**Hand-over after the visit: small planetary test rover**

The customer runs field trials for universities and space institutes. They build most of their own field gear, but not vehicles. They want a six-wheeled rocker-bogie rover that carries instruments over rocky desert, two a year.

**Transport.** It travels assembled in their case, 720 × 480 × 430 mm inside. One person carries it: 8.5 kg at most.

**Driving**
- Dry sand and dust, slopes to 20°, rocks to 90 mm high, climbed or straddled.
- At least 30 m/h, and it must turn on the spot.
- No rubber, foam or air in the wheels, because the trials stand in for vacuum.
- It notices rocks ahead and follows their infrared beacons.

**Work**
- Set down a 0.25 kg seismometer with its bail 100 mm above the ground and at least 40 mm ahead of the front wheels.
- Lift at least 30 cm³ of loose soil, up to 60 g.
- Back against a rock with 50 N, break its weathered skin, then take a spectrum of that spot.

**Given equipment**
- Spectrometer 104 × 56 × 74 mm with fibre probe, camera 34 × 32 × 34, radio modem 80 × 48 × 18, video transmitter 52 × 18 × 36.
- Their 14.4 V, 1.8 Ah, 12-cell NiCd packs and chargers. Average draw is 20 W, for at least an hour. Sunlight should help to charge it when parked.
- Their 20 KB control program, written for the 68HC11.
- A stop by radio and one by hand.

**Money.** About €14,000 a rover in parts and labour, without instruments. They repair in the field with hand tools.

**Our side.** We have our usual small-batch shop with machining, sheet work, welding, printing and an electronics bench. Regular suppliers do castings, mouldings, extrusions, gears, springs, heat treatment and coating.

## Design

## What rocks and slopes put on the legs

I size for the full 8.5 kg, or 83 N. With the weight over the rocker pivots, each rear wheel carries 13 N, each middle one 23 N and each front one 6 N.

- **One side carries everything:** 83 N at one rocker pivot. If that side's middle wheel hangs over a hollow, the rear wheel takes 83 × 295/505 = 48 N and the front 35 N. If the front wheel hangs instead, the bogie swings to its stop, and the middle wheel stands almost under the rocker pivot and takes nearly all 83 N.
- **20° slope:** 83 × sin 20° = 28 N of pull.
- **Pushing a rock:** 50 N, 74 mm below the rocker axis, pitches the body with 3.7 N m.

## Where the layout is decided

| Choice | Taken | Loses | Why |
|---|---|---|---|
| Turning | four steered corners | skid steering | Dragging the corners sideways takes 38 × 0.8 × 0.25 = 7.6 N m. All six wheels' grip gives at most about 11, so most of it would go into ploughing sand |
| Steering axis | through the contact patch | 40 mm inboard | A wheel at rated torque pulls 29 N, which would load the steering with 1.2 N m |
| Wheel drive | gearmotor in each hub | motors in the body | Shafts to the front wheels would cross three moving joints |
| Levelling the body | bar with two links | bevel differential | Needs a gear case at the pivot; the bar needs one bush and bought rod ends |
| Rockers | laser-cut, folded sheet | milled from solid | A 309 × 89 × 28 mm block weighs 2.1 kg, nearly all chips; the cost aim rules it out |

## Rockers, bogies and the bar

The axles stand at -255, 0 and 250 mm, on 130 mm wheels. A front wheel on a 90 mm rock tilts the bogie by asin(90/255) = 21°; its stops are at ±35°. A side lifted 90 mm at one end tilts its rocker by 17°. A fork round the bar ends rocker travel at about ±20°.

The middle wheels are set 22 mm further out than the corner ones, so that they rise outside the rockers, 3 mm clear of the screw heads.

In the 3.7 N m push each link carries 3.7/(2 × 0.0396) = 47 N. The bar sees 47 × 103/358 = 14 MPa beside its bush.

## A springy wheel without rubber

A turned aluminium rim would be simple but rigid. I take 0.3 mm full-hard stainless foil: 32 strips a side curl over the shoulder to a tread band, and each ends in a cleat. Rated torque on one cleat gives 29 N × 2.4/0.203 = 343 MPa, just over a third of yield. One strip alone could not carry the wheel, so the band must share the load.

The wheel bearing, 25 × 37 × 7, sits in the wheel's middle plane, so the wheel's weight puts almost no load on the gearbox shaft. A side force still does: 66 N, the worst on a middle wheel, puts 66 × 65/37.5 = 114 N on the hub pin. A labyrinth gap and a felt keep dust out.

## What each axis needs and has

| Axis | Needs | Motor and reducer | Structure |
|---|---|---|---|
| Wheel | slope 28/6 × 0.065 = 0.3 N m; rock push 0.54; lifting a middle wheel up a steep rock 23 × 0.065 = 1.5 | 1.9 N m rated, 5.9 stalled | hub pin 4.38 kN over 6 mm: 13 N m |
| Steering | 0.8 × 48 × 0.027 = 1.0 N m | 2.0 rated, 2.3 stalled | see below |
| Arm | 2.45 N × 0.235 = 0.58 N m | wheel gearmotor | same hub pin |
| Scoop | soil alone 0.6 N × 0.2 = 0.12 N m | wheel gearmotor, 9 N at the lip | same hub pin |
| Chipper | a sharp blow | solenoid, at least 12 N × 5 mm = 0.06 J | guide takes the 50 N |

Rockers, bogies and bar are passive.

A spot turn needs atan(252.5/150) = 59.3° of steering; pins stop it at ±65°. A resistor in each steering motor's supply limits its stall.

The 6 mm strut arches over the tyre. With a side force of 39 N its slotted leg sees (39 × 104 + 48 × 40)/72 = 83 MPa. The same side force puts 5.7 N m on the 8 mm steering shaft, 114 MPa, which quenched and tempered steel bears with a wide margin. The middle strut has the same leg; with 83 N on its wheel and 66 N sideways it sees (66 × 104 + 83 × 40)/72 = 141 MPa, about half of what 6061-T6 bears.

The same two forces put (66 × 186 + 83 × 62)/50 = 348 MPa on the 8 mm rocker pin, which can bend annealed 303. So the rocker pins are of 42CrMo4, quenched and tempered to yield above 700 MPa, and nickel-plated against rust.

## Tools at both ends

The arm hangs the seismometer's bail in an open hook, which slips out when the rover backs off. Arm and scoop share gearmotor, hub and tip block, which saves cost and spares.

The chipper points astern, 25° down. Its guide meets the rock first, takes the push and leaves the striker 5 mm of run-up. The spectrometer's probe looks past the guide and sees the spot once the rover has pulled 60 mm ahead.

## Materials and processes at two a year

No piece repays a mould or die. Sheet pieces need open folds, turned ones few chuckings.

| Pieces | Material | Process |
|---|---|---|
| Chassis, rockers, bogie beams, lids, covers, brackets | 5052-H32, 1 to 3 mm | laser, bend |
| Corner struts | 5052-H32, 6 mm | laser, bend, bore |
| Steering housings, feet, middle struts, pivot blocks, bar, tip blocks | 6061-T6 | milled |
| Hubs, drive housings, wheel discs, pivot tube | 6061-T6 | turned |
| Bogie pins, post, tie rods, chipper guide | 303 | turned |
| Steering shafts | 42CrMo4 | turned, milled |
| Rocker pins | 42CrMo4 | turned, nickel-plated |
| Arm and scoop rods | 7075-T6 | turned |
| Tyre sides, tread bands | 301 foil | laser, formed, spot-welded |
| Scoop | 304 | laser, bend, TIG |
| Striker | O1 | turned, hardened, ground |
| Three boards | FR4 | etched, soldered |

**Bought:** gearmotors, bevel pairs, potentiometers, bearings, bushes, rod ends, solenoid, 4 W panel, sensors, antennas and fasteners.

## Wires over moving joints

One harness a side leaves the electronics cover and loops to the rocker, then branches to the rear corner and past the bogie pivot. Each steering axis has a slack loop round the side of its strut. The drives' sockets open sideways, which keeps leads out of the sweep of arm and scoop.

## Assembly and field repair

The chassis is filled first, from pivot tube and bar to battery, boards and instruments. Each side is built on the bench: the steering units are screwed into rocker and bogie, the drives are clamped in their struts, and the bogie is pinned in. The rockers slide onto their pins, and half turns of a rod end level the deck. Harness, cover and wheels come last. A wheel comes off with four screws, a drive with its clamp and key screws, and the battery tray drops out below.

## Check against the brief

- **Case:** met. 651 mm long over the chipper, 435 wide over the middle hubs, 385 high to the whip, in 720 × 480 × 430.
- **Mass:** 7 kg intended; the parts add up to an estimated 7.4. Under 8.5, to be weighed.
- **Rocks of 90 mm:** straddling met on level ground for rocks up to 200 mm wide, with 108 mm under the chipper's nose; wider ones meet the wheel drives. The joints allow the climb; grip is to be tested.
- **20° in sand:** torque met, grip to be tested. Sideways it tips only beyond atan(150/200) = 37°, even with its mass as high as the deck.
- **Spot turn:** met, 59.3° of the 62° at which the potentiometers end the steering.
- **Speed:** met at 14.4 V, π × 0.13 m × 2 rpm × 60 = 49 m/h, 30 asked. Met with a nearly empty pack too: the motors then get 9.7 V instead of 12, which leaves 39.6 m/h and room for 24% slip. Slip in sand is to be tested. This is why the eight gearmotors are 1500:1: at 2000:1 an empty pack would leave 29.7 m/h, just too little. Their rated 1.9 N m is still above the 1.5 of the steepest climb.
- **An hour at 20 W:** met on a full pack, 14.4 × 1.8/20 = 1.3 h. Solar charging to be tested.
- **Seismometer:** met, 0.25 kg with the bail 100 mm up and 148 + √(235² − 84²) − 320 = 47 mm ahead, 40 asked.
- **Soil:** about 37 cm³ by estimate, to be tested.
- **50 N push:** the drives have the torque, and the parts worked out above carry it. At 7.4 kg it needs a grip of 50/73 = 0.7, which sand may not give; ballast up to 8.5 kg would lower it to 50/83 = 0.6, and if that is still too much, the cleats must change. Grip, chipping and spectrum to be tested.
- **No rubber, foam or air in the wheels:** met.
- **Dust:** to be tested; the pivot bushes have no seals, and felt rings for them have still to be drawn.
- **Rock sensing and beacons:** seven proximity sensors and four receivers fitted, to be tested.
- **Given equipment:** met for the instruments, which are mounted. The tray takes a pack of 6 × 2 sub-C cells, and the socket at the front a 5.5 × 2.1 mm plug; the customer has yet to say whether theirs match. The 20 KB program fits the memory of the 68HC711E20 on the processor board; running it is to be tested.
- **Stops:** by hand met, by the main switch. By radio a relay cuts the motors, but the command comes through the control program and is to be tested with it.
- **€14,000:** not costed; parts and shop hours have to be priced before release. Folded sheet, shared tool parts and one gearmotor for eight axes serve it.

**Still open**
- A stalled wheel wedged on one cleat puts 91 N on it and bends it. The wheel motors need a current limit, which isn't in the model yet.
- How the tread band shares up to 83 N among the strips is untested. Their stress has to be worked out first, and may call for thicker foil.
- Side forces tip a wheel on its single bearing, and the gearbox shaft has to hold it; to be tested. If its supplier doesn't allow the 114 N, the hub needs a second bearing.
- The wheels must stay straight while arm or scoop is out. The control program has to enforce that; we must ask the customer whether theirs can.

design.py (build123d, millimetres) builds the pieces and their assembly, and ends with product, the parts list, where each made piece names the folder of its shop programs. Its other words: bodies: what moves as one, the first standing still; joins: how the copies of a body hold; joints: a tree, each at 0 in the pose drawn; stops: copies that meet at the end of a range; loops: pins that close a linkage; couples: gears, screws, belts and cables; rolls: how it runs on the floor; springs: their two ends; cables: drawn only; order: each copy with the way it comes from, and how far; show: about six seconds of the product at work; along: threaded on before the wire is fixed; digs: goes into the ground; yearly: how many are made in a year; spec: the ratings, loads, sizes and flows of such a product; drives: what moves each axis; tools: tool points with their payload. Part 1 of 4:

FILE: design.py
"""A six-wheeled rocker-bogie microrover. The bogies lead, toward -x; the left side is -y."""

import math

from build123d import *


# ---- Skeleton
WHEEL_D = 130  # over the cleats
AXLE_Z = WHEEL_D / 2
FRONT_X, REAR_X = -255, 250  # the middle axle is at x = 0
CORNER_Y = 150  # steering axes
LINK_Y = 125  # middle plane of rocker and bogie
SPLAY = 25  # the link ends turn outward by this angle
ROCKER_X, ROCKER_Z = 40, 186
BOGIE_X, BOGIE_Z = -52, 153
STEER_Z = 161  # seat of the steering housings
DECK_Z = 200
ROCKER_RANGE, BOGIE_RANGE, STEER_RANGE = 20, 35, 65
SIDES = (-1, 1)

# ---- Shop standards
PITCH = {2: 0.4, 2.5: 0.45, 3: 0.5, 4: 0.7, 5: 0.8, 6: 1, 8: 1.25}
CLEAR = {2: 2.4, 2.5: 2.9, 3: 3.4, 4: 4.5, 5: 5.5}
LEAD = 0.3  # lead-in chamfer
PRESS = 0.03  # on the shaft, between two made pieces
SEAL_PRESS = 0.08  # on the seal ring, which nothing else holds
GLUE_GAP = 0.03  # for retaining compound; a pinned spigot has it, so that the cross holes can be turned into line
SLIP = 0.04  # off the shaft
SHEET = 1.5  # links, chassis and brackets; inside bends have a radius of one thickness
SKIN = 1  # covers
PIN_D, PIN_L = 2.5, 20  # spring pins across hubs and struts
SMALL_PIN_D = 2  # spring pins through the rods and the pivot tube
CLINCH_HOLE = 4.2  # for M2.5 and M3 nuts and M3 standoffs

# ---- Wheel; z runs outboard from its middle plane
FOIL = 0.3
TYRE_W = 54
TREAD_R = 62.5  # over the strips
SHOULDER_R = 12
STRIPS, STRIP_W, STRIP_ROOT_R = 32, 7.5, 46
STRIP_END = 0.2  # the strips stop short of the middle plane
CLEAT_L, CLEAT_BEND_R = 13.5, 4 * FOIL
CLEAT_Y = STRIP_W / 2 + CLEAT_BEND_R + 0.5
BAND_W = 29
RIM_IN_R, RIM_R = 37, 44
RING_T = 0.8
RIVETS, RIVET_R, RIVET_D = 8, 40.8, 2
DISC_T = 1.5
CONE_R, CAP_R = 38, 18
HUB_FACE, CAP_T = 42, 2
PILOT_D, PILOT_BOSS_D, PILOT_END = 10, 16, 45.5
DISC_SCREWS, DISC_SCREW_R = 4, 11.5
DISC_SLOT_R, DISC_SLOT_L, DISC_SLOT_W = 31, 8, 2.5

# ---- Wheel drive
MOTOR_D, GEARBOX_L, MOTOR_L, ENCODER_L = 22, 33, 30, 7
DRIVE_SOCKET, DRIVE_SOCKET_MOUTH = (14, 12, 6), 8  # it opens to the side, so that the lead stays out of the sweep of arm and scoop
MOTOR_BOSS_D, MOTOR_BOSS_H = 12, 2
MOTOR_SCREWS, MOTOR_SCREW_R = 3, 8.5
OUTPUT_D, OUTPUT_L, OUTPUT_PIN = 6, 14, 10.5
MOTOR_FACE, BULKHEAD_T = 27, 2.5
WHEEL_BEARING = (25, 37, 7)  # 6805
DRIVE_D, DRIVE_SHOULDER_D, DRIVE_NOSE_D, DRIVE_BORE = WHEEL_BEARING[0], 27.5, 24.6, 22.1
CLIP_GROOVE_D, CLIP_GROOVE_W, CLIP_T = 23.9, 1.3, 1.2  # DIN 471, 25
HUB_D, HUB_BORE, HUB_FLOOR = 31, 28, 33
HUB_SEAT_D, HUB_MOUTH, HUB_CLIP_D = 41, -9, 34.5
SEAL_BORE, FELT_D, FELT_T, FELT_SQUEEZE = 28.1, 33.5, 3, 0.5

# ---- Struts
STRUT_FACE, STRUT_T, STRUT_W = -37, 6, 20
CLAMP_R, CLAMP_LUG_W, CLAMP_LUG_Y, CLAMP_SCREW_Y, CLAMP_SLIT = 17, 16, -24, -19.5, 2
KEY_HOLE_D = 3.1  # takes the tip of the screw that keys a drive in its clamp
ARM_UNDER, ARM_BEND_R, ARM_TAIL = 71, 10, 17
STRUT_SLOT_Y, STRUT_SLOT_L, STRUT_SLOT_W = 32, 22, 8
HEAD_L, HEAD_H, HEAD_SCREW_X, LEDGE = 26, 11, 7, 1.7  # top of the middle strut
BOGIE_W = 23
MIDDLE_Y = LINK_Y + BOGIE_W / 2 - SHEET - STRUT_FACE

# ---- Steering; z from the housing's seat, x toward the link
STEER_W, STEER_H, STEER_NOSE, STEER_TAIL, STEER_WALL, STEER_FLOOR = 30, 46, -15, 49, 2, 3
STEER_BULKHEAD = (15, 20)
STEER_MOTOR_Z, STEER_GEARBOX_L, STEER_MOTOR_L = 17, 25, 14
STEER_FLANGE, STEER_FLANGE_T, STEER_FLANGE_HOLES = 24, 2, [(-9.6, 9.6), (9.6, -9.6)]
STEER_BOSS_D = 14  # the gearmotor's pilot; its pinion passes through the same bore
STEER_OUTPUT_D, STEER_OUTPUT_L, STEER_OUTPUT_FLAT = 5, 11.5, 2
STEER_SHOULDER_D, STEER_SHOULDER_L = 6, 5.5  # sets the mesh and takes the pinion's thrust
SHAFT_COLLAR_D, SHAFT_COLLAR_T = 12, 1.5  # seats on the strut
STEER_BEARING = (8, 16, 5)  # 688
STEER_BEARING_Z = (-17, -3)
SHAFT_HEAD_D, SHAFT_FLAT, SHAFT_NUT_Z, SHAFT_THREAD, POT_SHAFT_D, POT_FLAT = 10, 3.2, 12, (10.5, 17.5), 6, 1.5
BEVEL_MODULE, BEVEL_TEETH, PINION_TEETH, BEVEL_FACE = 1, 24, 12, 4.2
PRESSURE_ANGLE, ADDENDUM, DEDENDUM, BACKLASH = 25, 0.9, 1.15, 0.16
POT_D, POT_H, POT_SCREW_Y = 24, 8, 9.3
HOUSING_SCREWS = [(-9, -9), (-9, 9), (43, 0)]
LID_SCREWS = [(17.5, -10.7), (17.5, 10.7)]
LEAD_HOLE_Z, LEAD_HOLE_D = 32, 5
SENSOR_X, SENSOR_W, SENSOR_H, SENSOR_SCREWS = (-15, 36), 14, 15, [(24, 0), (32, 0)]
BEACON = (17, 14, 12)
FOOT_H, FOOT_RAMP, FOOT_RAMP_R, FOOT_POCKET, FOOT_FLOOR = 18, (36, 52), 6, (15, 38), 2.5
STOP_R, STOP_D, STOP_L, STOP_DEPTH = 11.5, 4, 10, 3.5  # two pins share a stall
KINK = (CORNER_Y - LINK_Y) / math.sin(math.radians(SPLAY))  # from the steering axis to the link's middle plane
TONGUE_L, TONGUE_H, TONGUE_SCREWS = 24, 19, [(8.5, 13), (18, 5)]
FRONT_TONGUE_Z, REAR_TONGUE_Z = 132 - STEER_Z, 134 - STEER_Z

# ---- Pivots
PIVOT_D = 8
BUSH_D, BUSH_L, BUSH_FLANGE_D, BUSH_FLANGE_T = 10, 7.5, 15, 1
LINK_HUB_D, LINK_HUB_SHOULDER_D = 13, 16
END_PLAY = 0.2
PIN_HEAD_D, PIN_HEAD_T, PIN_SHANK, PIN_THREAD_L = 14, 2, 20, 9
THRUST_D, THRUST_T = 15, 1
PIVOT_CAP_D, PIVOT_CAP_H = 19, 8
SPANNER_D, SPANNER_R = 2, 5.5
TUBE_D, TUBE_BORE, TUBE_PIN_DEPTH = 14, 7, 14
BLOCK_L, BLOCK_T, BLOCK_UNDER, BLOCK_SCREW_X, BLOCK_Y = 32, 8, 12, 11.5, (-74, 0, 74)

# ---- Bogie; x along its top, y up, from the pivot
BOGIE_SLOPE = 4
BOGIE_TOP = 12
BOGIE_BOTTOM = [(-146, -12), (0, -25), (63, -21)]
BOGIE_INNER = 27  # depth of the inner web, which has to clear the punch
BOGIE_HOLES = [((-119, -2), 8), ((-95, -3), 7), ((-71, -4), 6)]

# ---- Rocker; x and y from the body pivot
ROCKER_GAP = BOGIE_W + 2 * (BUSH_FLANGE_T + END_PLAY)
ROCKER_W = ROCKER_GAP + 2 * SHEET
KNEE, TAIL_TOP, TAIL_BOTTOM, NOSE, NOSE_R = (-98, 35), (153, -20), (153, -53), (-156, -54), 10
KNEE_FLANGE_L = 40
NOSE_HOLE = ((-138, -43), 11)
ROCKER_HOLES = [((46, -10), 5), ((72, -16), 6), ((97, -22), 6), ((120, -28), 6), ((-45, 11), 5), ((-111, -26), 4), ((-17, -22), 3), ((9, -22), 3)]
FLANGE_HOLE_D, KNEE_HOLE, TOP_HOLE = 8, 24, 40  # from the knee and from the tail
ROCKER_WINDOW = [(-100, -2), (-85, 11), (-56, 1)]
SPACER_D, SPACER_THREAD_L, BOGIE_STOP_REACH = 6, 9, (-26, 60)
KNEE_SPACER, LOW_SPACER = (-95, 26), (68, -39)

# ---- Differential
BAR_Z, BAR_T, BAR_W, BAR_END_W = 226, 8, 18, 8
BALL_D, BALL_W, BALL_SPACER_D, BALL_SPACER_L = 7.94, 6, 5, 5
ROD_END_D, ROD_END_W, ROD_END_L, ROD_END_THREAD = 12, 4.5, 21, 10
TIE_ROD_L, TIE_ROD_D, TIE_THREAD_L = 68, 5, 11
BAR_RANGE, BAR_STOP_W, BAR_STOP_T = 8.5, 10, 6  # the bar's fork ends the rockers' travel
BALL_Y = LINK_Y - ROCKER_W / 2 - BALL_SPACER_L - BALL_W / 2
BAR_HALF = BALL_Y - BALL_W / 2 - BALL_SPACER_L
POST_D, POST_FLANGE_D, POST_FLANGE_T = 13, 31, 2.5

# ---- Chassis; z from the top of the deck
DECK_X, DECK_W, SKIRT_LOW, SKIRT_DEEP = (-212, 202), 170, 15, 30
SKIRT_STEP_X = (-30, -5)
DECK_WINDOWS = [((-120, 0), 24, 44), ((-85, 0), 18, 44), ((-23, 0), 42, 44), ((-184, 0), 24, 72), ((128, -31), 78, 40)]
PLUG_WINDOWS = [((-177, -55), 26, 20), ((-177, 55), 26, 20), ((-116, -59), 30, 16), ((-116, 59), 30, 16), ((-54, 55), 24, 16)]  # under the plugs that face down
GROMMET_AT, GROMMET = (98, 44), (20, 15, 25, 2)  # hole, bore, flange and lip; it passes the plugs of scoop, chipper and mast
SWITCH_Y, JACK_Y, SWITCH_Z = 55, -55, -16  # main switch and charging socket, on the front skirt
TILT_AT, TILT_D, TILT_H, TILT_SCREW_X = (148, 57), 36, 20, 22

# ---- Hazard sensors: three look ahead and down from under the front skirt
HAZARD_DIP, HAZARD_FAN = 25, 25
HAZARD_FOCUS, HAZARD_R = 71, 76  # they fan out from a point this far up the shelf, and stand this far from it
SHELF_L, SHELF_W, SHELF_Z = 37, 54, -SKIRT_DEEP
SHELF_EARS, SHELF_EARS_W, SHELF_SCREW_Y = (-22, -6), 76, 33

# ---- Electronics
COVER_X, COVER_W, STANDOFF_H = (-211, 13), 166, 30
COVER_POSTS = [(x, y) for x in (-204, 6) for y in (-75, 75)]
HARNESS_X, NOTCH_W, NOTCH_H, REAR_NOTCHES = -28, 10, 16, (-50, 20, 44)
PANEL = (200, 156, 2.5)
PANEL_LEAD_AT, PANEL_LEAD_HOLE = (-145, -25), 12
BOARD_W, BOARD_T, BOARD_LIFT, BOARD_EDGE = 134, 1.6, 6, 5
POWER_BOARD, PROCESSOR_BOARD, MOTOR_BOARD = (-177, 46, 13), (-116, 70, 15), (-39, 78, -20)  # middle x, length and middle post
CELL_D, CELL_L, CELL_ROWS = 23, 44, (6, 2)  # sub-C
TRAY_X, TRAY, TRAY_FOOT_L, TRAY_FOOT_W, TRAY_SCREWS = -60, (144, 52, 48.3), 124, 13, (56, 33.5)
PAD = (24, 44, 4)  # foam, squeezed to 2.8 under the deck
CLIP_BASE, CLIP_BORE, CLIP_LIFT = 10, 4.6, 3.5
WHIP_AT, WHIP_L, WHIP_BRACKET_W, WHIP_SCREW_X, WHIP_SCREW_Z = (-120, 94), 185, 22, 6, -10
MAST_AT, MAST_L = (68, 30), 172

PLUGS = {  # on their boards
    "power": {"battery": (-4, -55), "charger": (7, -55), "switch": (0, 55), "panel": (0, 0), "processor": (17, 40), "motor": (15, -40)},
    "processor": {"power": (-29, 40), "bus": (27, 0), "instruments": (14, 50), "modem": (14, -50), "hazard": (0, -59), "arm home": (-6, 59), "scoop home": (6, 59)},
    "motor": {"power": (-32, -40), "bus": (-32, 0), "left": (11, -67), "right": (11, 67), "arm": (-15, 55), "scoop": (39, 44), "chipper": (33, 30)},
}
PLUG_H, SIDE_PLUG_H, EDGE_PLUG_H = 9, 4.5, 2.5  # where the leads leave, off the board

# ---- Gold housing
HOUSING_X, HOUSING_Y, HOUSING_H, HOUSING_LIP = (60, 198), (-68, 6), 98, 42
COVER_FOOT = 12
HOUSING_FEET = [(100, -75), (182, -75), (53, -42)]
HOUSING_TABS, TAB_W = [(191, -55), (191, -7)], 14  # turned in under the rear wall
LEFT_POD_X, LEFT_POD_TOP, LEFT_POD_DEPTH, LEFT_POD_SKIRT = (80, 198), 66, 28, 28
LEFT_POD_POSTS = [(106, -20), (184, -20)]
RIGHT_POD_X, RIGHT_POD_TOP, RIGHT_POD_DEPTH = (112, 198), 60, 26
RIGHT_POD_FEET = [(x, HOUSING_Y[1] + RIGHT_POD_DEPTH + 7) for x in (124, 186)]
HOOD_X, HOOD_Y, HOOD_H = (94, 165), (-64, -6), 47
SPECTROMETER, SPECTROMETER_AT = (104, 56, 74), (128, -31)
FIBRE_Y, FIBRE_Z, FIBRE_SOCKET_D, FIBRE_SOCKET_L, FIBRE_PORT = -20, 60, 6.35, 14, 16  # SMA 905 socket
CAMERA, CAMERA_PORT = (34, 32, 34), 18
SOCKET_LEVEL = 0.6  # the instruments' sockets lie at this part of their height
HOOD_BUSH = (17.5, 14.3, 19.5, 1)  # hole, bore, flange and lip; it passes the camera's plug
MODEM, MODEM_AT, MODEM_LEAD_Z = (80, 48, 18), (139, 34), 21
TRANSMITTER, TRANSMITTER_AT = (52, 18, 36), (155, 19)
EAR_L, EAR_T = 8, 1.5

# ---- Tools
TOOL_Z, TOOL_Y = DECK_Z - 16, DECK_W / 2 - SHEET
ARM_X, ARM_ANGLE, ARM_RANGE = -148, 57, 110
SCOOP_X, SCOOP_ANGLE, SCOOP_RANGE = 180, -10, 150
TOOL_HUB_D, TOOL_HUB_T = 24, 12
MAGNET_D, MAGNET_T, MAGNET_DEPTH, MAGNET_ANGLE, MAGNET_Z = 4, 2, 2.2, -50, -3  # in the hub's rim; it faces the home switch when the tool is stowed
HOME_R, HOME_NOSE, HOME_L = 17, 5.5, 14
ROD_D, ARM_ROD_L = 7, 132
SCOOP_ROD_L = 137  # the lip digs 19 below the wheels
ROD_ROOT_D, ROD_TIP_D, ROD_SPIGOT_L, ROD_PIN = 6.5, 5, 7.5, 3.5
TIP_Y, TIP_L, TIP_T = (-5, 17.5), 12, 8
TIP_HOLES = [(3.8, 6.5), (8.5, 13.5)]  # the carrier's hinge and stop, or the scoop's two screws
CARRIER_L, CARRIER_W, HOOK_R, HOOK_MOUTH = 90, 5, 6.5, 100
SCOOP, SCOOP_T, SCOOP_BEVEL, SCOOP_BACK = (36, 48, 38), 1.5, 25, 6
SCOOP_EAR, SCOOP_ROOF = 15, 20  # the ear lifts the screws above the far wall
GALLOWS_T, GALLOWS_Y, GALLOWS_W, GALLOWS_TOP, GALLOWS_ARM = SHEET, 56, 20, 62, 10
GALLOWS_SCREWS = [(GALLOWS_Y + 13, z) for z in (-9, -23)]
PROBE_X, PROBE_Z, PROBE_TAB, PROBE_HOLE = 270, 17, 20, 8.3
PROBE_D, PROBE_L, PROBE_BUSH_L, PROBE_TOP = 11, 32, 7, 16
PROBE_LOOK = 60  # from plumb, so that the beam passes over the chipper's guide

# ---- Chipper; z runs toward the rock from the solenoid's shoulder
CHIPPER_AT, CHIPPER_DIP = (278, 136), 25
KEEL_T, KEEL_Y, KEEL_X, KEEL_FLANGE, KEEL_TAB = 3, -18, (85, 165), 28, 24
KEEL_HOLES = [((125, 180), 12), ((148, 176), 16), ((172, 167), 12)]
KEEL_SCREWS = [(x, 3.5) for x in (KEEL_X[0] + 8, KEEL_X[1] - 8)]
SOLENOID_D, SOLENOID_L, SOLENOID_BUSH_D, SOLENOID_BUSH_L, SOLENOID_PITCH = 20, 40, 10, 11, 1
PLUNGER_D, CORE_D, CORE_L, STROKE = 5, 10, 22, 10
STRIKER_D, STRIKER_L, STRIKER_PLAY, RUN_UP = 6, 40, 0.1, 5  # the point rests RUN_UP behind the guide's nose
GUIDE_D, GUIDE_COLLAR_D, GUIDE_COLLAR_L, GUIDE_THREAD_L, GUIDE_VENT_D = 10, 15, 17, 10, 3
SPRING_D, SPRING_WIRE, SPRING_L = 7, 0.5, 20

LOW = (Align.CENTER, Align.CENTER, Align.MIN)
HIGH = (Align.CENTER, Align.CENTER, Align.MAX)


# ---- Helpers
def polar(length, angle):
    return Vector(length, 0, 0).rotate(Axis.Z, angle)


def flat(v):
    return (v.X, v.Y)


def middle(span):
    return (span[0] + span[1]) / 2


def size(span):
    return span[1] - span[0]


def outline(points, at=Plane.XY):
    """A face through these corners; a third number rounds a corner."""
    face = Face(Wire.make_polygon([Vector(p[0], p[1]) for p in points]))
    for p in points:
        if len(p) > 2:
            face = face.fillet_2d(p[2], [face.vertices().sort_by_distance((p[0], p[1], 0))[0]])
    return at * (face if face.normal_at().Z > 0 else -face)


def section(*points):
    """Half the section of a turned piece, as (radius, z)."""
    return outline(points, Plane.XZ)


def strip(points, t, r, at):
    """The section of a folded strip along this middle line, with bends of inside radius r."""
    line = [Vector(*p) for p in points]
    ways = [(b - a).normalized() for a, b in zip(line, line[1:])]
    edges = {1: [], -1: []}
    for p, before, after in zip(line, [ways[0], *ways], [*ways, ways[-1]]):
        across = (before + after).normalized().rotate(Axis.Z, 90)
        across *= t / 2 / across.dot(before.rotate(Axis.Z, 90))
        turn = before.cross(after).Z
        for side in edges:
            edges[side].append(flat(p + across * side) + ((r if turn * side > 0 else r + t,) if abs(turn) > 1e-6 else ()))
    return outline(edges[-1] + edges[1][::-1], at)


def flange(start, end, out, up, t, height):
    """A square flange on the edge from start to end of a sheet's outer face: it leaves toward out and stands height toward up."""
    start, end, out, up = Vector(start), Vector(end), Vector(out), Vector(up)
    face = strip([(0, t / 2), (1.5 * t + 0.01, t / 2), (1.5 * t + 0.01, height)], t, t, Plane(start, out, out.cross(up)))
    return Solid.extrude(face, end - start)


def folded_box(length, width, height, t):
    """Four walls folded down from a top at z = 0, with open corners."""
    with BuildPart() as box:
        for span, run, at in ((width, length, Plane.YZ), (length, width, Plane.XZ)):
            half = (span - t) / 2
            extrude(strip([(-half, -height), (-half, -t / 2), (half, -t / 2), (half, -height)], t, t, at), run / 2 - 2 * t - 0.2, both=True)
    return box.part


def tapped(d, depth):
    """A blind tapped hole down from z = 0, drilled three pitches deeper."""
    core, drilled = (d - PITCH[d]) / 2, depth + 3 * PITCH[d]
    return Solid.revolve(section((0, 0), (d / 2, 0), (d / 2, -depth), (core, -depth), (core, -drilled), (0, -drilled - 0.6 * core)), 360, Axis.Z)


def seat(point, way):
    """A place whose z axis points this way."""
    return Plane(Vector(point), z_dir=Vector(way)).location


def rims(part, *radii):
    return part.edges().filter_by(GeomType.CIRCLE).filter_by(lambda e: any(abs(e.radius - r) < 1e-4 for r in radii))


def ends(edges):
    levels = edges.group_by(Axis.Z)
    return levels[0] + levels[-1]


# ---- Places that follow from the sizes
BOGIE_ON_ROCKER = Vector(BOGIE_X - ROCKER_X, BOGIE_Z - ROCKER_Z)
MIDDLE_AXLE = Vector(-BOGIE_X, AXLE_Z - BOGIE_Z).rotate(Axis.Z, -BOGIE_SLOPE)  # on the bogie
HEAD_TOP = BOGIE_TOP - SHEET - MIDDLE_AXLE.Y
KINK_X = KINK * math.cos(math.radians(SPLAY))
BOGIE_FOOT_SCREWS = [flat(Vector(FRONT_X + KINK_X + x - BOGIE_X, STEER_Z + FRONT_TONGUE_Z + z - BOGIE_Z).rotate(Axis.Z, -BOGIE_SLOPE)) for x, z in TONGUE_SCREWS]
ROCKER_FOOT_SCREWS = [(REAR_X - KINK_X - x - ROCKER_X, STEER_Z + REAR_TONGUE_Z + z - ROCKER_Z) for x, z in TONGUE_SCREWS]
BOGIE_STOPS = [flat(BOGIE_ON_ROCKER + Vector(reach, BOGIE_TOP + SPACER_D / 2).rotate(Axis.Z, BOGIE_SLOPE + math.copysign(BOGIE_RANGE, reach))) for reach in BOGIE_STOP_REACH]
ROCKER_SPACERS = [*BOGIE_STOPS, LOW_SPACER, KNEE_SPACER]
TUBE_HALF = LINK_Y - ROCKER_W / 2 - BUSH_FLANGE_T - END_PLAY - PIN_HEAD_T
MOTOR_HOLES = [flat(polar(MOTOR_SCREW_R, 30 + 360 / MOTOR_SCREWS * k)) for k in range(MOTOR_SCREWS)]
DISC_HOLES = [flat(polar(DISC_SCREW_R, 45 + 360 / DISC_SCREWS * k)) for k in range(DISC_SCREWS)]
RIVET_HOLES = [flat(polar(RIVET_R, 360 / RIVETS * k)) for k in range(RIVETS)]
CLEAT_TIP = math.sqrt(AXLE_Z**2 - (CLEAT_Y + FOIL / 2) ** 2)
CLEAT_ANGLE = math.degrees(math.asin((CLEAT_Y + FOIL / 2) / AXLE_Z))
ARM_TOP_Z = AXLE_Z + ARM_UNDER + STRUT_T - STEER_Z  # top of the corner strut
BOARDS = (POWER_BOARD, PROCESSOR_BOARD, MOTOR_BOARD)
BLOCK_HOLES = [(ROCKER_X + x, y) for y in BLOCK_Y for x in (-BLOCK_SCREW_X, BLOCK_SCREW_X)]
TRAY_HOLES = [(x * TRAY_SCREWS[0], y * TRAY_SCREWS[1]) for x in SIDES for y in SIDES]
HOOD_HOLES = [(x, middle(HOOD_Y) + y) for x in (HOOD_X[0] - 7, HOOD_X[1] + 7) for y in (-15, 15)]
CAMERA_AT = (HOOD_X[0] + 30, middle(HOOD_Y))
CAMERA_HOLES = [(CAMERA_AT[0], CAMERA_AT[1] + y * (CAMERA[0] + EAR_L) / 2) for y in SIDES]
HOOD_BUSH_SEAT = seat((HOOD_X[0], CAMERA_AT[1], SOCKET_LEVEL * CAMERA[2]), (-1, 0, 0))
ROD_START = TOOL_HUB_D / 2 - 1  # the rod's shoulder seats in a spot face
ROD_LENGTHS = (ARM_ROD_L, SCOOP_ROD_L)
BEVEL_RATIO = BEVEL_TEETH / PINION_TEETH
TUBE_PIN_Z = TUBE_HALF - TUBE_PIN_DEPTH
BAR_FLANK = math.radians(BAR_RANGE) - math.atan2((BAR_W - BAR_END_W) / 2, BAR_HALF)  # the slope of the bar's edge at its stop
BAR_STOP_FACE = polar(BAR_W / 2, BAR_RANGE).X + (BLOCK_Y[2] + BAR_STOP_W / 2 + polar(BAR_W / 2, BAR_RANGE).Y) * math.tan(BAR_FLANK)
TOOL_STATIONS = ((ARM_X, ARM_ANGLE), (SCOOP_X, SCOOP_ANGLE))
HOME_HOLES = [flat(Vector(x, TOOL_Z - DECK_Z) + polar(HOME_R, 180 - angle - MAGNET_ANGLE)) for x, angle in TOOL_STATIONS]  # on the right skirt
MAGNET_SEAT = seat(polar(TOOL_HUB_D / 2 - MAGNET_DEPTH, MAGNET_ANGLE) + (0, 0, MAGNET_Z), polar(1, MAGNET_ANGLE))
STRIKER_SEAT = SOLENOID_BUSH_L + 1
GUIDE_END = STRIKER_SEAT + STRIKER_L + RUN_UP
SHELF = Location((SHEET / 2, 0, SHELF_Z), (0, -HAZARD_DIP, 0))  # its middle plane, from the fold
HAZARD_SEATS = [SHELF * Location((HAZARD_FOCUS, 0, -SHEET / 2), (0, 0, k * HAZARD_FAN)) * Location((-HAZARD_R, 0, 0), (180, 0, 0)) for k in (1, 0, -1)]
SHELF_SCREWS = [(y * SHELF_SCREW_Y, middle(SHELF_EARS)) for y in SIDES]
CARRIER_STOP = Vector(TIP_HOLES[1]) - Vector(TIP_HOLES[0])
CARRIER_GAP = math.degrees(math.asin((5.5 + CARRIER_W) / 2 / CARRIER_STOP.length))  # taken by the stop screw's head
CARRIER_RANGE = [math.degrees(math.atan2(CARRIER_STOP.Y, CARRIER_STOP.X)) + way * (180 - CARRIER_GAP) for way in SIDES]


def board_holes(length, post):
    return [(x * (length / 2 - BOARD_EDGE), y * (BOARD_W / 2 - BOARD_EDGE)) for x in SIDES for y in SIDES] + [(post, 0)]


def ear_holes(unit, at=(0, 0)):
    return [(at[0] + x * (unit[0] + EAR_L) / 2, at[1]) for x in SIDES]


def pod_holes(span, top):
    return [(x, top + 7) for x in (span[0] + 14, span[1] - 14)]


TRAY_NUTS = [(TRAY_X + x, y) for x, y in TRAY_HOLES]  # on top of the deck
LARGE_DECK_NUTS = COVER_POSTS + ear_holes(SPECTROMETER, SPECTROMETER_AT)  # M3, under the deck
EAR_NUTS = [(TILT_AT[0] + x * TILT_SCREW_X, TILT_AT[1]) for x in SIDES] + ear_holes(TRANSMITTER, TRANSMITTER_AT)  # M2.5, likewise
FOOT_NUTS = HOUSING_FEET + RIGHT_POD_FEET
WHIP_NUTS = [(WHIP_AT[0] + x * WHIP_SCREW_X, WHIP_SCREW_Z) for x in SIDES]


# ---- Wheel
def make_tyre_side():
    """A foil ring whose strips curl over the shoulder; each ends in an upturned cleat."""
    depth = TYRE_W / 2 - STRIP_END
    with BuildPart() as one:
        extrude(strip([(STRIP_ROOT_R, -FOIL / 2), (TREAD_R - FOIL / 2, -FOIL / 2), (TREAD_R - FOIL / 2, -depth)], FOIL, SHOULDER_R, Plane.XZ), STRIP_W / 2, both=True)
        extrude(strip([(TREAD_R - FOIL / 2, 0), (TREAD_R - FOIL / 2, CLEAT_Y), (CLEAT_TIP, CLEAT_Y)], FOIL, CLEAT_BEND_R, Plane.XY.offset(-depth)), CLEAT_L)
    with BuildPart() as side:
        with BuildSketch():
            with BuildLine():
                for k in range(STRIPS):
                    here, there = 360 / STRIPS * k, 360 / STRIPS * (k + 1)
                    a, b = (Vector(STRIP_ROOT_R, y).rotate(Axis.Z, here) for y in (-STRIP_W / 2, STRIP_W / 2))
                    Line(a, b)
                    TangentArc(b, Vector(STRIP_ROOT_R, -STRIP_W / 2).rotate(Axis.Z, there), tangent=polar(-1, here))  # round slot end
            make_face()
            Circle(RIM_IN_R, mode=Mode.SUBTRACT)
            with Locations(*[Vector(p).rotate(Axis.Z, CLEAT_ANGLE) for p in RIVET_HOLES]):
                Circle(RIVET_D / 2 + 0.05, mode=Mode.SUBTRACT)
        extrude(amount=FOIL, dir=(0, 0, -1))
        with PolarLocations(0, STRIPS):
            add(one.part)
    return side.part


def make_tread_band():
    with BuildPart() as band:
        Cylinder(TREAD_R - FOIL, BAND_W)
        Cylinder(TREAD_R - 2 * FOIL, BAND_W, mode=Mode.SUBTRACT)
    return band.part


def make_tyre_ring():
    with BuildPart() as ring:
        with BuildSketch():
            Circle(RIM_R)
            Circle(RIM_IN_R, mode=Mode.SUBTRACT)
        extrude(amount=RING_T)
    return ring.part


def make_wheel_disc():
    rim, cap, lip = TYRE_W / 2, HUB_FACE + CAP_T, RIM_IN_R - 0.15
    with BuildPart() as disc:
        revolve(section((lip - 1.2, rim - 1), (lip, rim - 1), (lip, rim), (RIM_R, rim), (RIM_R, rim + DISC_T), (CONE_R, rim + DISC_T), (CAP_R, cap), (PILOT_BOSS_D / 2, cap),
                        (PILOT_BOSS_D / 2, PILOT_END), (PILOT_D / 2, PILOT_END), (PILOT_D / 2, HUB_FACE), (CAP_R, HUB_FACE), (lip - 1.2, rim + DISC_T - 0.2)), Axis.Z)
        chamfer(rims(disc.part, PILOT_D / 2).sort_by(Axis.Z)[0], LEAD)
        with BuildSketch():
            with Locations(*RIVET_HOLES):
                Circle(RIVET_D / 2 + 0.05)
            with Locations(*DISC_HOLES):
                Circle(CLEAR[2.5] / 2)
            with PolarLocations(DISC_SLOT_R, RIVETS):
                SlotOverall(DISC_SLOT_L, DISC_SLOT_W)
        extrude(amount=PILOT_END, mode=Mode.SUBTRACT)
    return disc.part


def make_hub():
    race, top, pilot = WHEEL_BEARING[1] / 2, WHEEL_BEARING[2] / 2, (PILOT_D - SLIP) / 2
    with BuildPart() as hub:
        revolve(section((race, HUB_MOUTH), (HUB_SEAT_D / 2, HUB_MOUTH), (HUB_SEAT_D / 2, top + 4), (HUB_D / 2, top + 4), (HUB_D / 2, HUB_FACE), (pilot, HUB_FACE), (pilot, PILOT_END),
                        (OUTPUT_D / 2, PILOT_END), (OUTPUT_D / 2, HUB_FLOOR), (HUB_BORE / 2, HUB_FLOOR), (HUB_BORE / 2, top + 2.5), (HUB_CLIP_D / 2, top + 2.5), (HUB_CLIP_D / 2, top), (race, top)), Axis.Z)
        chamfer([rims(hub.part, race).sort_by(Axis.Z)[0], rims(hub.part, OUTPUT_D / 2).sort_by(Axis.Z)[0], rims(hub.part, pilot).sort_by(Axis.Z)[-1]], LEAD)
        with BuildSketch(Plane.XY.offset(HUB_FLOOR)):
            with Locations(*DISC_HOLES):
                Circle(2.5 / 2)  # M2.5
        extrude(amount=HUB_FACE - HUB_FLOOR, mode=Mode.SUBTRACT)
        with Locations((0, 0, MOTOR_FACE + OUTPUT_PIN)):
            Cylinder(PIN_D / 2, HUB_D + 2, rotation=(0, 90, 0), mode=Mode.SUBTRACT)
    return hub.part


def make_seal_ring():
    """Holds the bearing's outer ring, and closes the hub with a labyrinth gap and a felt."""
    r, top = (WHEEL_BEARING[1] + SEAL_PRESS) / 2, -WHEEL_BEARING[2] / 2
    with BuildPart() as ring:
        revolve(section((FELT_D / 2, HUB_MOUTH), (r, HUB_MOUTH), (r, top), (FELT_D / 2, top), (FELT_D / 2, top - 0.5), (SEAL_BORE / 2, top - 0.5),
                        (SEAL_BORE / 2, HUB_MOUTH + FELT_T), (FELT_D / 2, HUB_MOUTH + FELT_T)), Axis.Z)
        chamfer(rims(ring.part, r).sort_by(Axis.Z)[-1], LEAD)
    return ring.part


def make_felt():
    with BuildPart() as felt:
        with BuildSketch():
            Circle(FELT_D / 2)
            Circle(DRIVE_SHOULDER_D / 2 - FELT_SQUEEZE, mode=Mode.SUBTRACT)
        extrude(amount=FELT_T)
    return felt.part


def make_drive_housing():
    tail, top, r, nose = STRUT_FACE - STRUT_T, WHEEL_BEARING[2] / 2, DRIVE_D / 2, MOTOR_FACE + BULKHEAD_T
    with BuildPart() as housing:
        revolve(section((DRIVE_BORE / 2, tail), (r, tail), (r, STRUT_FACE), (DRIVE_SHOULDER_D / 2, STRUT_FACE), (DRIVE_SHOULDER_D / 2, -top), (r, -top), (r, top + 4), (DRIVE_NOSE_D / 2, top + 5),
                        (DRIVE_NOSE_D / 2, nose), (MOTOR_BOSS_D / 2 + 0.05, nose), (MOTOR_BOSS_D / 2 + 0.05, MOTOR_FACE), (DRIVE_BORE / 2, MOTOR_FACE)), Axis.Z)
        chamfer([*rims(housing.part, r, DRIVE_BORE / 2).group_by(Axis.Z)[0], rims(housing.part, DRIVE_NOSE_D / 2).sort_by(Axis.Z)[-1]], LEAD)
        revolve(section((CLIP_GROOVE_D / 2, top), (r, top), (r, top + CLIP_GROOVE_W), (CLIP_GROOVE_D / 2, top + CLIP_GROOVE_W)), Axis.Z, mode=Mode.SUBTRACT)  # DIN 471, 25
        with BuildSketch(Plane.XY.offset(MOTOR_FACE)):
            with Locations(*MOTOR_HOLES):
                Circle(CLEAR[2.5] / 2)
        extrude(amount=BULKHEAD_T, mode=Mode.SUBTRACT)
        with Locations(seat((0, 0, STRUT_FACE - STRUT_T / 2), (1, 0, 0))):
            Cylinder(KEY_HOLE_D / 2, DRIVE_D, align=LOW, mode=Mode.SUBTRACT)
    return housing.part


# ---- Struts
def strut_leg(top):
    """The leg and its clamp round the drive housing."""
    with BuildSketch() as leg:
        Circle(CLAMP_R)
        Rectangle(STRUT_W, top, align=(Align.CENTER, Align.MIN))
        Rectangle(CLAMP_LUG_W, -CLAMP_LUG_Y, align=(Align.CENTER, Align.MAX))
        fillet(leg.vertices().filter_by(lambda v: abs(math.hypot(v.X, v.Y) - CLAMP_R) < 1e-4 and v.Y > 1), 8)
        fillet(leg.vertices().filter_by(lambda v: abs(math.hypot(v.X, v.Y) - CLAMP_R) < 1e-4 and v.Y < -1), 3.2)
        with Locations((0, STRUT_SLOT_Y)):
            SlotOverall(STRUT_SLOT_L, STRUT_SLOT_W, rotation=90, mode=Mode.SUBTRACT)
        Circle(DRIVE_D / 2, mode=Mode.SUBTRACT)
        Rectangle(CLAMP_SLIT, -CLAMP_LUG_Y, align=(Align.CENTER, Align.MAX), mode=Mode.SUBTRACT)
    return Plane.XY.offset(STRUT_FACE - STRUT_T) * leg.sketch


def clamp_holes():
    """For the clamp screw, clearance on +x and M2.5 on -x; for the key screw, M3 through the ring."""
    with BuildPart() as hole:
        with Locations(seat((0, CLAMP_SCREW_Y, STRUT_FACE - STRUT_T / 2), (1, 0, 0))):
            Cylinder(CLEAR[2.5] / 2, CLAMP_R, align=LOW)
            Cylinder(2.5 / 2, CLAMP_R, align=HIGH)
        with Locations(seat((0, 0, STRUT_FACE - STRUT_T / 2), (1, 0, 0))):
            Cylinder(3 / 2, CLAMP_R + 1, align=LOW)
    return hole.part


def make_corner_strut():
    top, leg = ARM_UNDER + STRUT_T / 2, ARM_UNDER - ARM_BEND_R - 5
    with BuildPart() as strut:
        extrude(strut_leg(leg), STRUT_T, dir=(0, 0, 1))
        extrude(strip([(leg, STRUT_FACE - STRUT_T / 2), (top, STRUT_FACE - STRUT_T / 2), (top, ARM_TAIL)], STRUT_T, ARM_BEND_R, Plane.YZ), STRUT_W / 2, both=True)
        fillet(strut.edges().filter_by(Axis.Y).group_by(Axis.Z)[-1], 8)
        add(clamp_holes(), mode=Mode.SUBTRACT)
        with Locations(seat((0, top, 0), (0, 1, 0))):
            Cylinder(SHAFT_HEAD_D / 2, STRUT_T, mode=Mode.SUBTRACT)
        chamfer(rims(strut.part, SHAFT_HEAD_D / 2).sort_by(Axis.Y)[-1], LEAD)
        with Locations(*[seat((0, top, side * STOP_R), (0, 1, 0)) for side in SIDES]):
            Cylinder(STOP_D / 2, STRUT_T, mode=Mode.SUBTRACT)
        with Locations(seat((0, top, 0), (1, 0, 0))):
            Cylinder(PIN_D / 2, STRUT_W, mode=Mode.SUBTRACT)
    return strut.part


def make_middle_strut():
    """Its head fills the bogie's channel; the ledges clear the bends."""
    width = BOGIE_W - 2 * SHEET - 0.1
    with BuildPart() as strut:
        extrude(strut_leg(HEAD_TOP - HEAD_H), STRUT_T, dir=(0, 0, 1))
        with Locations((0, HEAD_TOP - HEAD_H, STRUT_FACE - width / 2)):
            Box(HEAD_L, HEAD_H - LEDGE, width, align=(Align.CENTER, Align.MIN, Align.CENTER))
            Box(HEAD_L, HEAD_H, width - 2 * LEDGE, align=(Align.CENTER, Align.MIN, Align.CENTER))
        fillet(strut.edges().filter_by(Axis.Z).filter_by(lambda e: abs(e.center().Y - HEAD_TOP + HEAD_H) < 1e-4 and abs(abs(e.center().X) - STRUT_W / 2) < 1e-4), 2.9)
        add(clamp_holes(), mode=Mode.SUBTRACT)
        with Locations(*[seat((x * HEAD_SCREW_X, HEAD_TOP, STRUT_FACE - BOGIE_W / 2 + SHEET), (0, 1, 0)) for x in SIDES]):
            add(tapped(3, 7.5), mode=Mode.SUBTRACT)
    return strut.part


# ---- Steering
def tongue_plane(hand):
    """Where the foot meets its link: x along the link."""
    return Plane((KINK, 0, 0), polar(1, hand * SPLAY), (0, 0, 1))


def steering_foot(width, bottom, hand):
    """Carries the steering bearings; its tongue is screwed into the link. hand: the side that the link turns to."""
    link, half, step = tongue_plane(hand), STEER_W / 2, bottom + TONGUE_H
    root, tip = ([flat(link.from_local_coords((x, y * width / 2, 0))) for y in SIDES] for x in (0, TONGUE_L))
    with BuildPart() as foot:
        extrude(outline([(STEER_NOSE, -half, 6), (STEER_TAIL - 3, -half, 6), (*root[0], 5.5), tip[0], tip[1], (*root[1], 5.5), (STEER_TAIL - 3, half, 6), (STEER_NOSE, half, 6)]), bottom)
        with Locations(link * Pos(0, 0, step)):
            Box(2 * TONGUE_L, 2 * STEER_W, -step, align=(Align.MIN, Align.CENTER, Align.MIN), mode=Mode.SUBTRACT)
        extrude(outline([(STEER_NOSE, -FOOT_H), (FOOT_RAMP[0], -FOOT_H, FOOT_RAMP_R), (FOOT_RAMP[1], bottom), (STEER_NOSE, bottom)], Plane.XZ), STEER_W, both=True, mode=Mode.SUBTRACT)
        with BuildSketch():
            with Locations((middle(FOOT_POCKET), 0)):
                RectangleRounded(size(FOOT_POCKET), STEER_W - 5, 5.5)
        extrude(amount=FOOT_FLOOR - FOOT_H, mode=Mode.SUBTRACT)
        race = STEER_BEARING[1] / 2
        revolve(section((0, 0), (race + LEAD, 0), (race, -LEAD), (race, STEER_BEARING_Z[0]), (race - 1.5, STEER_BEARING_Z[0]), (race - 1.5, -FOOT_H), (0, -FOOT_H)), Axis.Z, mode=Mode.SUBTRACT)
        with BuildSketch(Plane.XY.offset(-FOOT_H)):
            for straight in (hand * SPLAY - 90, hand * SPLAY + 90):
                SlotArc(Edge.make_circle(STOP_R, start_angle=straight - STEER_RANGE, end_angle=straight + STEER_RANGE), STOP_D + 0.4)  # steering stops
        extrude(amount=STOP_DEPTH, mode=Mode.SUBTRACT)
        with Locations(*HOUSING_SCREWS):
            add(tapped(3, 8), mode=Mode.SUBTRACT)
        with Locations(*[link * seat((x, 0, bottom + z), (0, 1, 0)) for x, z in TONGUE_SCREWS]):
            Cylinder(3 / 2, width, mode=Mode.SUBTRACT)  # M3
    return foot.part


def make_front_left_foot():
    return steering_foot(BOGIE_W - 2 * SHEET, FRONT_TONGUE_Z, -1)


def make_front_right_foot():
    return mirror(make_front_left_foot(), Plane.XZ)


def make_rear_left_foot():
    return steering_foot(ROCKER_GAP, REAR_TONGUE_Z, 1)


def make_rear_right_foot():
    return mirror(make_rear_left_foot(), Plane.XZ)


def make_steering_housing():
    """Bevel box and motor bay, parted by the bulkhead that the gearmotor is flanged to."""
    inside, gears = STEER_W - 2 * STEER_WALL, (STEER_NOSE + STEER_WALL, STEER_BULKHEAD[0])
    with BuildPart() as housing:
        with Locations((STEER_NOSE, 0, 0)):
            Box(STEER_TAIL - STEER_NOSE, STEER_W, STEER_H, align=(Align.MIN, Align.CENTER, Align.MIN))
        fillet(housing.edges().filter_by(Axis.Z).group_by(Axis.X)[0], 6)
        with BuildSketch(Plane.XY.offset(STEER_FLOOR)):
            with Locations((middle(gears), 0)):
                RectangleRounded(size(gears), inside, 5.5)
        extrude(amount=STEER_H, mode=Mode.SUBTRACT)
        with BuildSketch(Plane.YZ.offset(STEER_BULKHEAD[1])):
            with Locations((0, STEER_FLOOR)):
                RectangleRounded(inside, 2 * STEER_H, 4.2, align=(Align.CENTER, Align.MIN))
        extrude(amount=STEER_TAIL, mode=Mode.SUBTRACT)
        Cylinder(STEER_BEARING[1] / 2, STEER_BEARING_Z[1] + STEER_BEARING[2], align=LOW, mode=Mode.SUBTRACT)  # the upper bearing is its pilot
        Cylinder(STEER_BEARING[1] / 2 - 1.5, STEER_FLOOR, align=LOW, mode=Mode.SUBTRACT)
        with Locations(*HOUSING_SCREWS):
            Cylinder(CLEAR[3] / 2, STEER_FLOOR, align=LOW, mode=Mode.SUBTRACT)
        with BuildSketch(Plane.YZ.offset(STEER_BULKHEAD[1])):
            with Locations((0, STEER_MOTOR_Z)):
                Circle(STEER_BOSS_D / 2 + 0.05)
                with Locations(*STEER_FLANGE_HOLES):
                    Circle(2.5 / 2)  # M2.5
        extrude(amount=-size(STEER_BULKHEAD) - 3, mode=Mode.SUBTRACT)
        with Locations(*[(x, y, STEER_H) for x, y in LID_SCREWS]):
            add(tapped(2.5, 6.5), mode=Mode.SUBTRACT)
        with Locations(seat((STEER_NOSE, 0, LEAD_HOLE_Z), (1, 0, 0))):
            Cylinder(LEAD_HOLE_D / 2, STEER_WALL, align=LOW, mode=Mode.SUBTRACT)
    return housing.part


def make_steering_lid():
    wall = STEER_TAIL + 1.5 * SHEET
    with BuildPart() as lid:
        extrude(strip([(STEER_NOSE, SHEET / 2), (wall, SHEET / 2), (wall, 1 - STEER_H)], SHEET, SHEET, Plane.XZ), STEER_W / 2, both=True)
        fillet(lid.edges().filter_by(Axis.Z).group_by(Axis.X)[0], 6)
        with BuildSketch(Plane.YZ.offset(wall)):
            with Locations((0, -STEER_H)):
                SlotCenterToCenter(2 * STEER_MOTOR_Z, MOTOR_D + 1, rotation=90)  # drops over the motor
        extrude(amount=SHEET, both=True, mode=Mode.SUBTRACT)
        with BuildSketch():
            with Locations(*LID_SCREWS):
                Circle(CLEAR[2.5] / 2)
            with Locations((0, -POT_SCREW_Y), (0, POT_SCREW_Y)):
                Circle(CLEAR[2] / 2)
            with Locations(*SENSOR_SCREWS):
                Circle(CLINCH_HOLE / 2)
        extrude(amount=SHEET, mode=Mode.SUBTRACT)
    return lid.part


def make_steering_shaft():
    head, r, bottom, top = (SHAFT_HEAD_D - GLUE_GAP) / 2, STEER_BEARING[0] / 2, ARM_TOP_Z - STRUT_T, STEER_H - 2
    collar = [(head, ARM_TOP_Z), (SHAFT_COLLAR_D / 2, ARM_TOP_Z), (SHAFT_COLLAR_D / 2, ARM_TOP_Z + SHAFT_COLLAR_T), (head, ARM_TOP_Z + SHAFT_COLLAR_T)]
    with BuildPart() as shaft:
        revolve(section((0, bottom), (head, bottom), *collar, (head, STEER_BEARING_Z[0]), (r, STEER_BEARING_Z[0]), (r, SHAFT_THREAD[1]),  # M8 x 0.75
                        (POT_SHAFT_D / 2, SHAFT_THREAD[1]), (POT_SHAFT_D / 2, top), (0, top)), Axis.Z)
        chamfer([rims(shaft.part, head).sort_by(Axis.Z)[0], *(rims(shaft.part, radius).sort_by(Axis.Z)[-1] for radius in (r, POT_SHAFT_D / 2))], 0.5)
        with Locations((SHAFT_FLAT, 0, STEER_FLOOR), (POT_FLAT, 0, STEER_H - POT_H - 1)):
            Box(r, 2 * r, 2 * POT_H, align=(Align.MIN, Align.CENTER, Align.MIN), mode=Mode.SUBTRACT)  # flats for bevel wheel and potentiometer
        with Locations(seat((0, 0, bottom + STRUT_T / 2), (1, 0, 0))):
            Cylinder(PIN_D / 2, 2 * SHAFT_HEAD_D, mode=Mode.SUBTRACT)
    return shaft.part


def sleeve(outside, bore, length, lead=LEAD):
    with BuildPart() as piece:
        Cylinder(outside / 2, length, align=LOW)
        if lead:
            chamfer(piece.edges().filter_by(GeomType.CIRCLE), lead)
        Cylinder(bore / 2, length, align=LOW, mode=Mode.SUBTRACT)
    return piece.part


def make_bearing_spacer():
    return sleeve(STEER_BEARING[1] - 0.1, STEER_BEARING[1] - 3, size(STEER_BEARING_Z) - STEER_BEARING[2])


def make_shaft_spacer():
    """Between the inner rings, so that the nut clamps a solid stack."""
    return sleeve(SHAFT_HEAD_D, STEER_BEARING[0] + 0.1, size(STEER_BEARING_Z) - STEER_BEARING[2], 0)


# ---- Bogie and rocker
def make_left_bogie_beam():
    half, (front, low, rear) = (BOGIE_W - SHEET) / 2, BOGIE_BOTTOM
    with BuildPart() as beam:
        extrude(strip([(-half, BOGIE_TOP - BOGIE_INNER), (-half, BOGIE_TOP - SHEET / 2), (half, BOGIE_TOP - SHEET / 2), (half, low[1])], SHEET, SHEET, Plane.ZY), -front[0], both=True)
        extrude(outline([(*front, 2), (*low, 60), (*rear, 8), (rear[0], BOGIE_TOP + 1), (front[0], BOGIE_TOP + 1)]), BOGIE_W, both=True, mode=Mode.INTERSECT)
        with BuildSketch():
            Circle(LINK_HUB_D / 2)
            with Locations(*BOGIE_FOOT_SCREWS):
                Circle(CLEAR[3] / 2)
            for at, d in BOGIE_HOLES:
                with Locations(at):
                    Circle(d / 2)
        extrude(amount=BOGIE_W, both=True, mode=Mode.SUBTRACT)
        with Locations(*[seat((MIDDLE_AXLE.X + x * HEAD_SCREW_X, BOGIE_TOP, 0), (0, 1, 0)) for x in SIDES]):
            Cylinder(CLEAR[3] / 2, SHEET, align=HIGH, mode=Mode.SUBTRACT)
    return beam.part


def make_right_bogie_beam():
    return mirror(make_left_bogie_beam(), Plane.XY)


def make_bogie_hub():
    with BuildPart() as hub:
        Cylinder((LINK_HUB_D + PRESS) / 2, BOGIE_W)
        Cylinder(BUSH_D / 2, BOGIE_W, mode=Mode.SUBTRACT)
        chamfer(hub.edges().filter_by(GeomType.CIRCLE), LEAD)
    return hub.part


def make_rocker_hub():
    with BuildPart() as hub:
        Cylinder((LINK_HUB_D + PRESS) / 2, ROCKER_W)
        Cylinder(BUSH_D / 2, ROCKER_W, mode=Mode.SUBTRACT)
        chamfer(hub.edges().filter_by(GeomType.CIRCLE), LEAD)
        add(Pos(0, 0, -ROCKER_GAP / 2) * sleeve(LINK_HUB_SHOULDER_D, BUSH_D, ROCKER_GAP, 0))
    return hub.part


def rocker_web(grow):
    """The side of a rocker; grow raises its upper edges."""
    knee, tail, nose = Vector(KNEE), Vector(TAIL_TOP), Vector(NOSE)
    top, front = (tail - knee).normalized().rotate(Axis.Z, 90), (knee - nose).normalized().rotate(Axis.Z, 90)
    peak = knee + (top + front) * (grow / (1 + top.dot(front)))
    with BuildSketch() as web:
        add(outline([(NOSE[0] + grow / front.X, NOSE[1], NOSE_R), (*TAIL_BOTTOM, 2), (tail.X, tail.Y + grow / top.Y), flat(peak)]))
        add(outline([(*p, 1.2) for p in ROCKER_WINDOW]), mode=Mode.SUBTRACT)
        for at, d in [((0, 0), LINK_HUB_D), (flat(BOGIE_ON_ROCKER), PIVOT_D), NOSE_HOLE, *ROCKER_HOLES, *((p, CLEAR[3]) for p in ROCKER_SPACERS + ROCKER_FOOT_SCREWS)]:
            with Locations(at):
                Circle(d / 2, mode=Mode.SUBTRACT)
    return web.sketch


def make_left_rocker():
    """The outer web, with the top and knee flanges folded over the inner plate."""
    face = Vector(0, 0, ROCKER_W / 2)
    knee, tail, nose = (Vector(p) + face for p in (KNEE, TAIL_TOP, NOSE))
    back, down = (tail - knee).normalized(), (nose - knee).normalized()
    with BuildPart() as rocker:
        extrude(Plane.XY.offset(ROCKER_GAP / 2) * rocker_web(0), SHEET, dir=(0, 0, 1))
        add(flange(knee + back * 0.5, tail - back, back.rotate(Axis.Z, 90), (0, 0, -1), SHEET, ROCKER_W))
        add(flange(knee + down * 0.5, knee + down * KNEE_FLANGE_L, down.rotate(Axis.Z, -90), (0, 0, -1), SHEET, ROCKER_W))
        with Locations(seat(knee + down * KNEE_HOLE - face, down.rotate(Axis.Z, -90)), seat(tail - back * TOP_HOLE - face, back.rotate(Axis.Z, 90))):
            Cylinder(FLANGE_HOLE_D / 2, 3 * SHEET, align=LOW, mode=Mode.SUBTRACT)
    return rocker.part


def make_right_rocker():
    return mirror(make_left_rocker(), Plane.XY)


def make_rocker_plate():
    with BuildPart() as plate:
        extrude(rocker_web(SHEET - 0.2), SHEET, dir=(0, 0, 1))
    return plate.part

def make_rocker_spacer():
    with BuildPart() as spacer:
        add(sleeve(SPACER_D, 3 - PITCH[3], ROCKER_GAP))
        with Locations(seat((0, 0, 0), (0, 0, -1)), (0, 0, ROCKER_GAP)):
            Cylinder(3 / 2, SPACER_THREAD_L, align=HIGH, mode=Mode.SUBTRACT)  # M3
    return spacer.part


def spanner_holes(z, depth):
    return [Solid.make_cylinder(SPANNER_D / 2, depth, Plane((x * SPANNER_R, 0, z - depth))) for x in SIDES]


def make_bogie_pin():
    r, half = (PIVOT_D - SLIP) / 2, ROCKER_W / 2
    with BuildPart() as pin:
        revolve(section((0, -half - PIN_HEAD_T), (PIN_HEAD_D / 2 + 1, -half - PIN_HEAD_T), (PIN_HEAD_D / 2 + 1, -half), (r, -half), (r, half), (2.5, half), (2.5, half + PIN_THREAD_L), (0, half + PIN_THREAD_L)), Axis.Z)  # M5
        chamfer([rims(pin.part, radius).sort_by(Axis.Z)[-1] for radius in (r, 2.5)] + [rims(pin.part, PIN_HEAD_D / 2 + 1).sort_by(Axis.Z)[0]], 0.5)
        add(spanner_holes(-half, PIN_HEAD_T), mode=Mode.SUBTRACT)
    return pin.part


def make_rocker_pin():
    r, half, shank = (PIVOT_D - SLIP) / 2, ROCKER_W / 2 + BUSH_FLANGE_T + END_PLAY, (PIVOT_D - GLUE_GAP) / 2
    collar = -half - PIN_HEAD_T
    with BuildPart() as pin:
        revolve(section((0, collar - PIN_SHANK), (shank, collar - PIN_SHANK), (shank, collar), (PIN_HEAD_D / 2, collar), (PIN_HEAD_D / 2, -half), (r, -half), (r, half),
                        (2.5, half), (2.5, half + PIN_THREAD_L), (0, half + PIN_THREAD_L)), Axis.Z)  # M5
        chamfer([rims(pin.part, radius).sort_by(Axis.Z)[-1] for radius in (r, 2.5)] + [rims(pin.part, shank).sort_by(Axis.Z)[0]], 0.5)
        with Locations(seat((0, 0, collar - TUBE_PIN_DEPTH), (1, 0, 0))):
            Cylinder(SMALL_PIN_D / 2, TUBE_D, mode=Mode.SUBTRACT)
    return pin.part


def make_pivot_cap():
    with BuildPart() as cap:
        Cylinder(PIVOT_CAP_D / 2, PIVOT_CAP_H, align=LOW)
        chamfer(cap.edges().sort_by(Axis.Z)[-1], 1)
        Cylinder(5 / 2, PIVOT_CAP_H, align=LOW, mode=Mode.SUBTRACT)  # M5
        chamfer(rims(cap.part, 2.5).sort_by(Axis.Z)[0], 0.5)
        add(spanner_holes(PIVOT_CAP_H, 3), mode=Mode.SUBTRACT)
    return cap.part


# ---- Chassis and differential
def make_pivot_tube():
    step = TUBE_HALF - PIN_SHANK - 2
    with BuildPart() as tube:
        revolve(section((PIVOT_D / 2, -TUBE_HALF), (TUBE_D / 2, -TUBE_HALF), (TUBE_D / 2, TUBE_HALF), (PIVOT_D / 2, TUBE_HALF), (PIVOT_D / 2, step), (TUBE_BORE / 2, step),
                        (TUBE_BORE / 2, -step), (PIVOT_D / 2, -step)), Axis.Z)
        chamfer(ends(tube.edges().filter_by(GeomType.CIRCLE)), LEAD)
        with Locations(*[seat((0, 0, side * TUBE_PIN_Z), (1, 0, 0)) for side in SIDES]):
            Cylinder(SMALL_PIN_D / 2, 2 * TUBE_D, mode=Mode.SUBTRACT)
    return tube.part


def make_pivot_block():
    top = DECK_Z - SHEET - ROCKER_Z
    with BuildPart() as block:
        extrude(outline([(-BLOCK_L / 2, top), (-BLOCK_L / 2, 0, 3), (-6, -BLOCK_UNDER, 3), (6, -BLOCK_UNDER, 3), (BLOCK_L / 2, 0, 3), (BLOCK_L / 2, top)]), BLOCK_T / 2, both=True)
        Cylinder(TUBE_D / 2 + 0.05, BLOCK_T, mode=Mode.SUBTRACT)
        with Locations(seat((0, 0, 0), (0, -1, 0))):
            Cylinder(4 / 2, BLOCK_UNDER, align=LOW, mode=Mode.SUBTRACT)  # M4
        with Locations(*[seat((x * BLOCK_SCREW_X, top, 0), (0, 1, 0)) for x in SIDES]):
            add(tapped(3, 8), mode=Mode.SUBTRACT)
    return block.part


def make_differential_post():
    r, shoulder, top = (PIVOT_D - SLIP) / 2, BAR_Z - BAR_T / 2 - BUSH_FLANGE_T - DECK_Z, BAR_Z + BAR_T / 2 + END_PLAY - DECK_Z
    with BuildPart() as post:
        revolve(section((0, 0), (POST_FLANGE_D / 2, 0), (POST_FLANGE_D / 2, POST_FLANGE_T), (POST_D / 2, POST_FLANGE_T), (POST_D / 2, shoulder), (r, shoulder), (r, top),
                        (2.5, top), (2.5, top + PIN_THREAD_L), (0, top + PIN_THREAD_L)), Axis.Z)  # M5
        chamfer([rims(post.part, radius).sort_by(Axis.Z)[-1] for radius in (r, 2.5, POST_FLANGE_D / 2)], 0.5)
        with Locations((-BLOCK_SCREW_X, 0), (BLOCK_SCREW_X, 0)):
            Cylinder(CLEAR[3] / 2, POST_FLANGE_T, align=LOW, mode=Mode.SUBTRACT)
    return post.part


def make_differential_bar():
    end, waist = BAR_END_W / 2, BAR_W / 2
    with BuildPart() as bar:
        extrude(outline([(-end, -BAR_HALF), (end, -BAR_HALF), (waist, 0, 100), (end, BAR_HALF), (-end, BAR_HALF), (-waist, 0, 100)]), BAR_T / 2, both=True)
        Cylinder(BUSH_D / 2, BAR_T, mode=Mode.SUBTRACT)
        with Locations(*[seat((0, y * BAR_HALF, 0), (0, y, 0)) for y in SIDES]):
            add(tapped(3, 11), mode=Mode.SUBTRACT)
    return bar.part


def make_bar_stop():
    """A fork round the bar's right arm; y is up from the deck."""
    inner, outer, top = BAR_STOP_FACE, BAR_STOP_FACE + BAR_STOP_T, BAR_Z + BAR_T / 2 - DECK_Z
    with BuildPart() as fork:
        extrude(outline([(-outer, 0), (outer, 0), (outer, top, 3), (inner, top), (inner, BAR_STOP_T, 2.1), (-inner, BAR_STOP_T, 2.1), (-inner, top), (-outer, top, 3)]), BAR_STOP_W / 2, both=True)
        with Locations(*[seat((x * BLOCK_SCREW_X, 0, 0), (0, 1, 0)) for x in SIDES]):
            Cylinder(CLEAR[3] / 2, BAR_STOP_T, align=LOW, mode=Mode.SUBTRACT)
    return fork.part


def make_tie_rod():
    """Half turns of a rod end level the deck."""
    with BuildPart() as rod:
        Cylinder(3 / 2, TIE_ROD_L)  # M3
        chamfer(rod.edges().filter_by(GeomType.CIRCLE), LEAD)
        Cylinder(TIE_ROD_D / 2, TIE_ROD_L - 2 * TIE_THREAD_L)
    return rod.part


def make_ball_spacer():
    return sleeve(BALL_SPACER_D, 3.1, BALL_SPACER_L, 0)
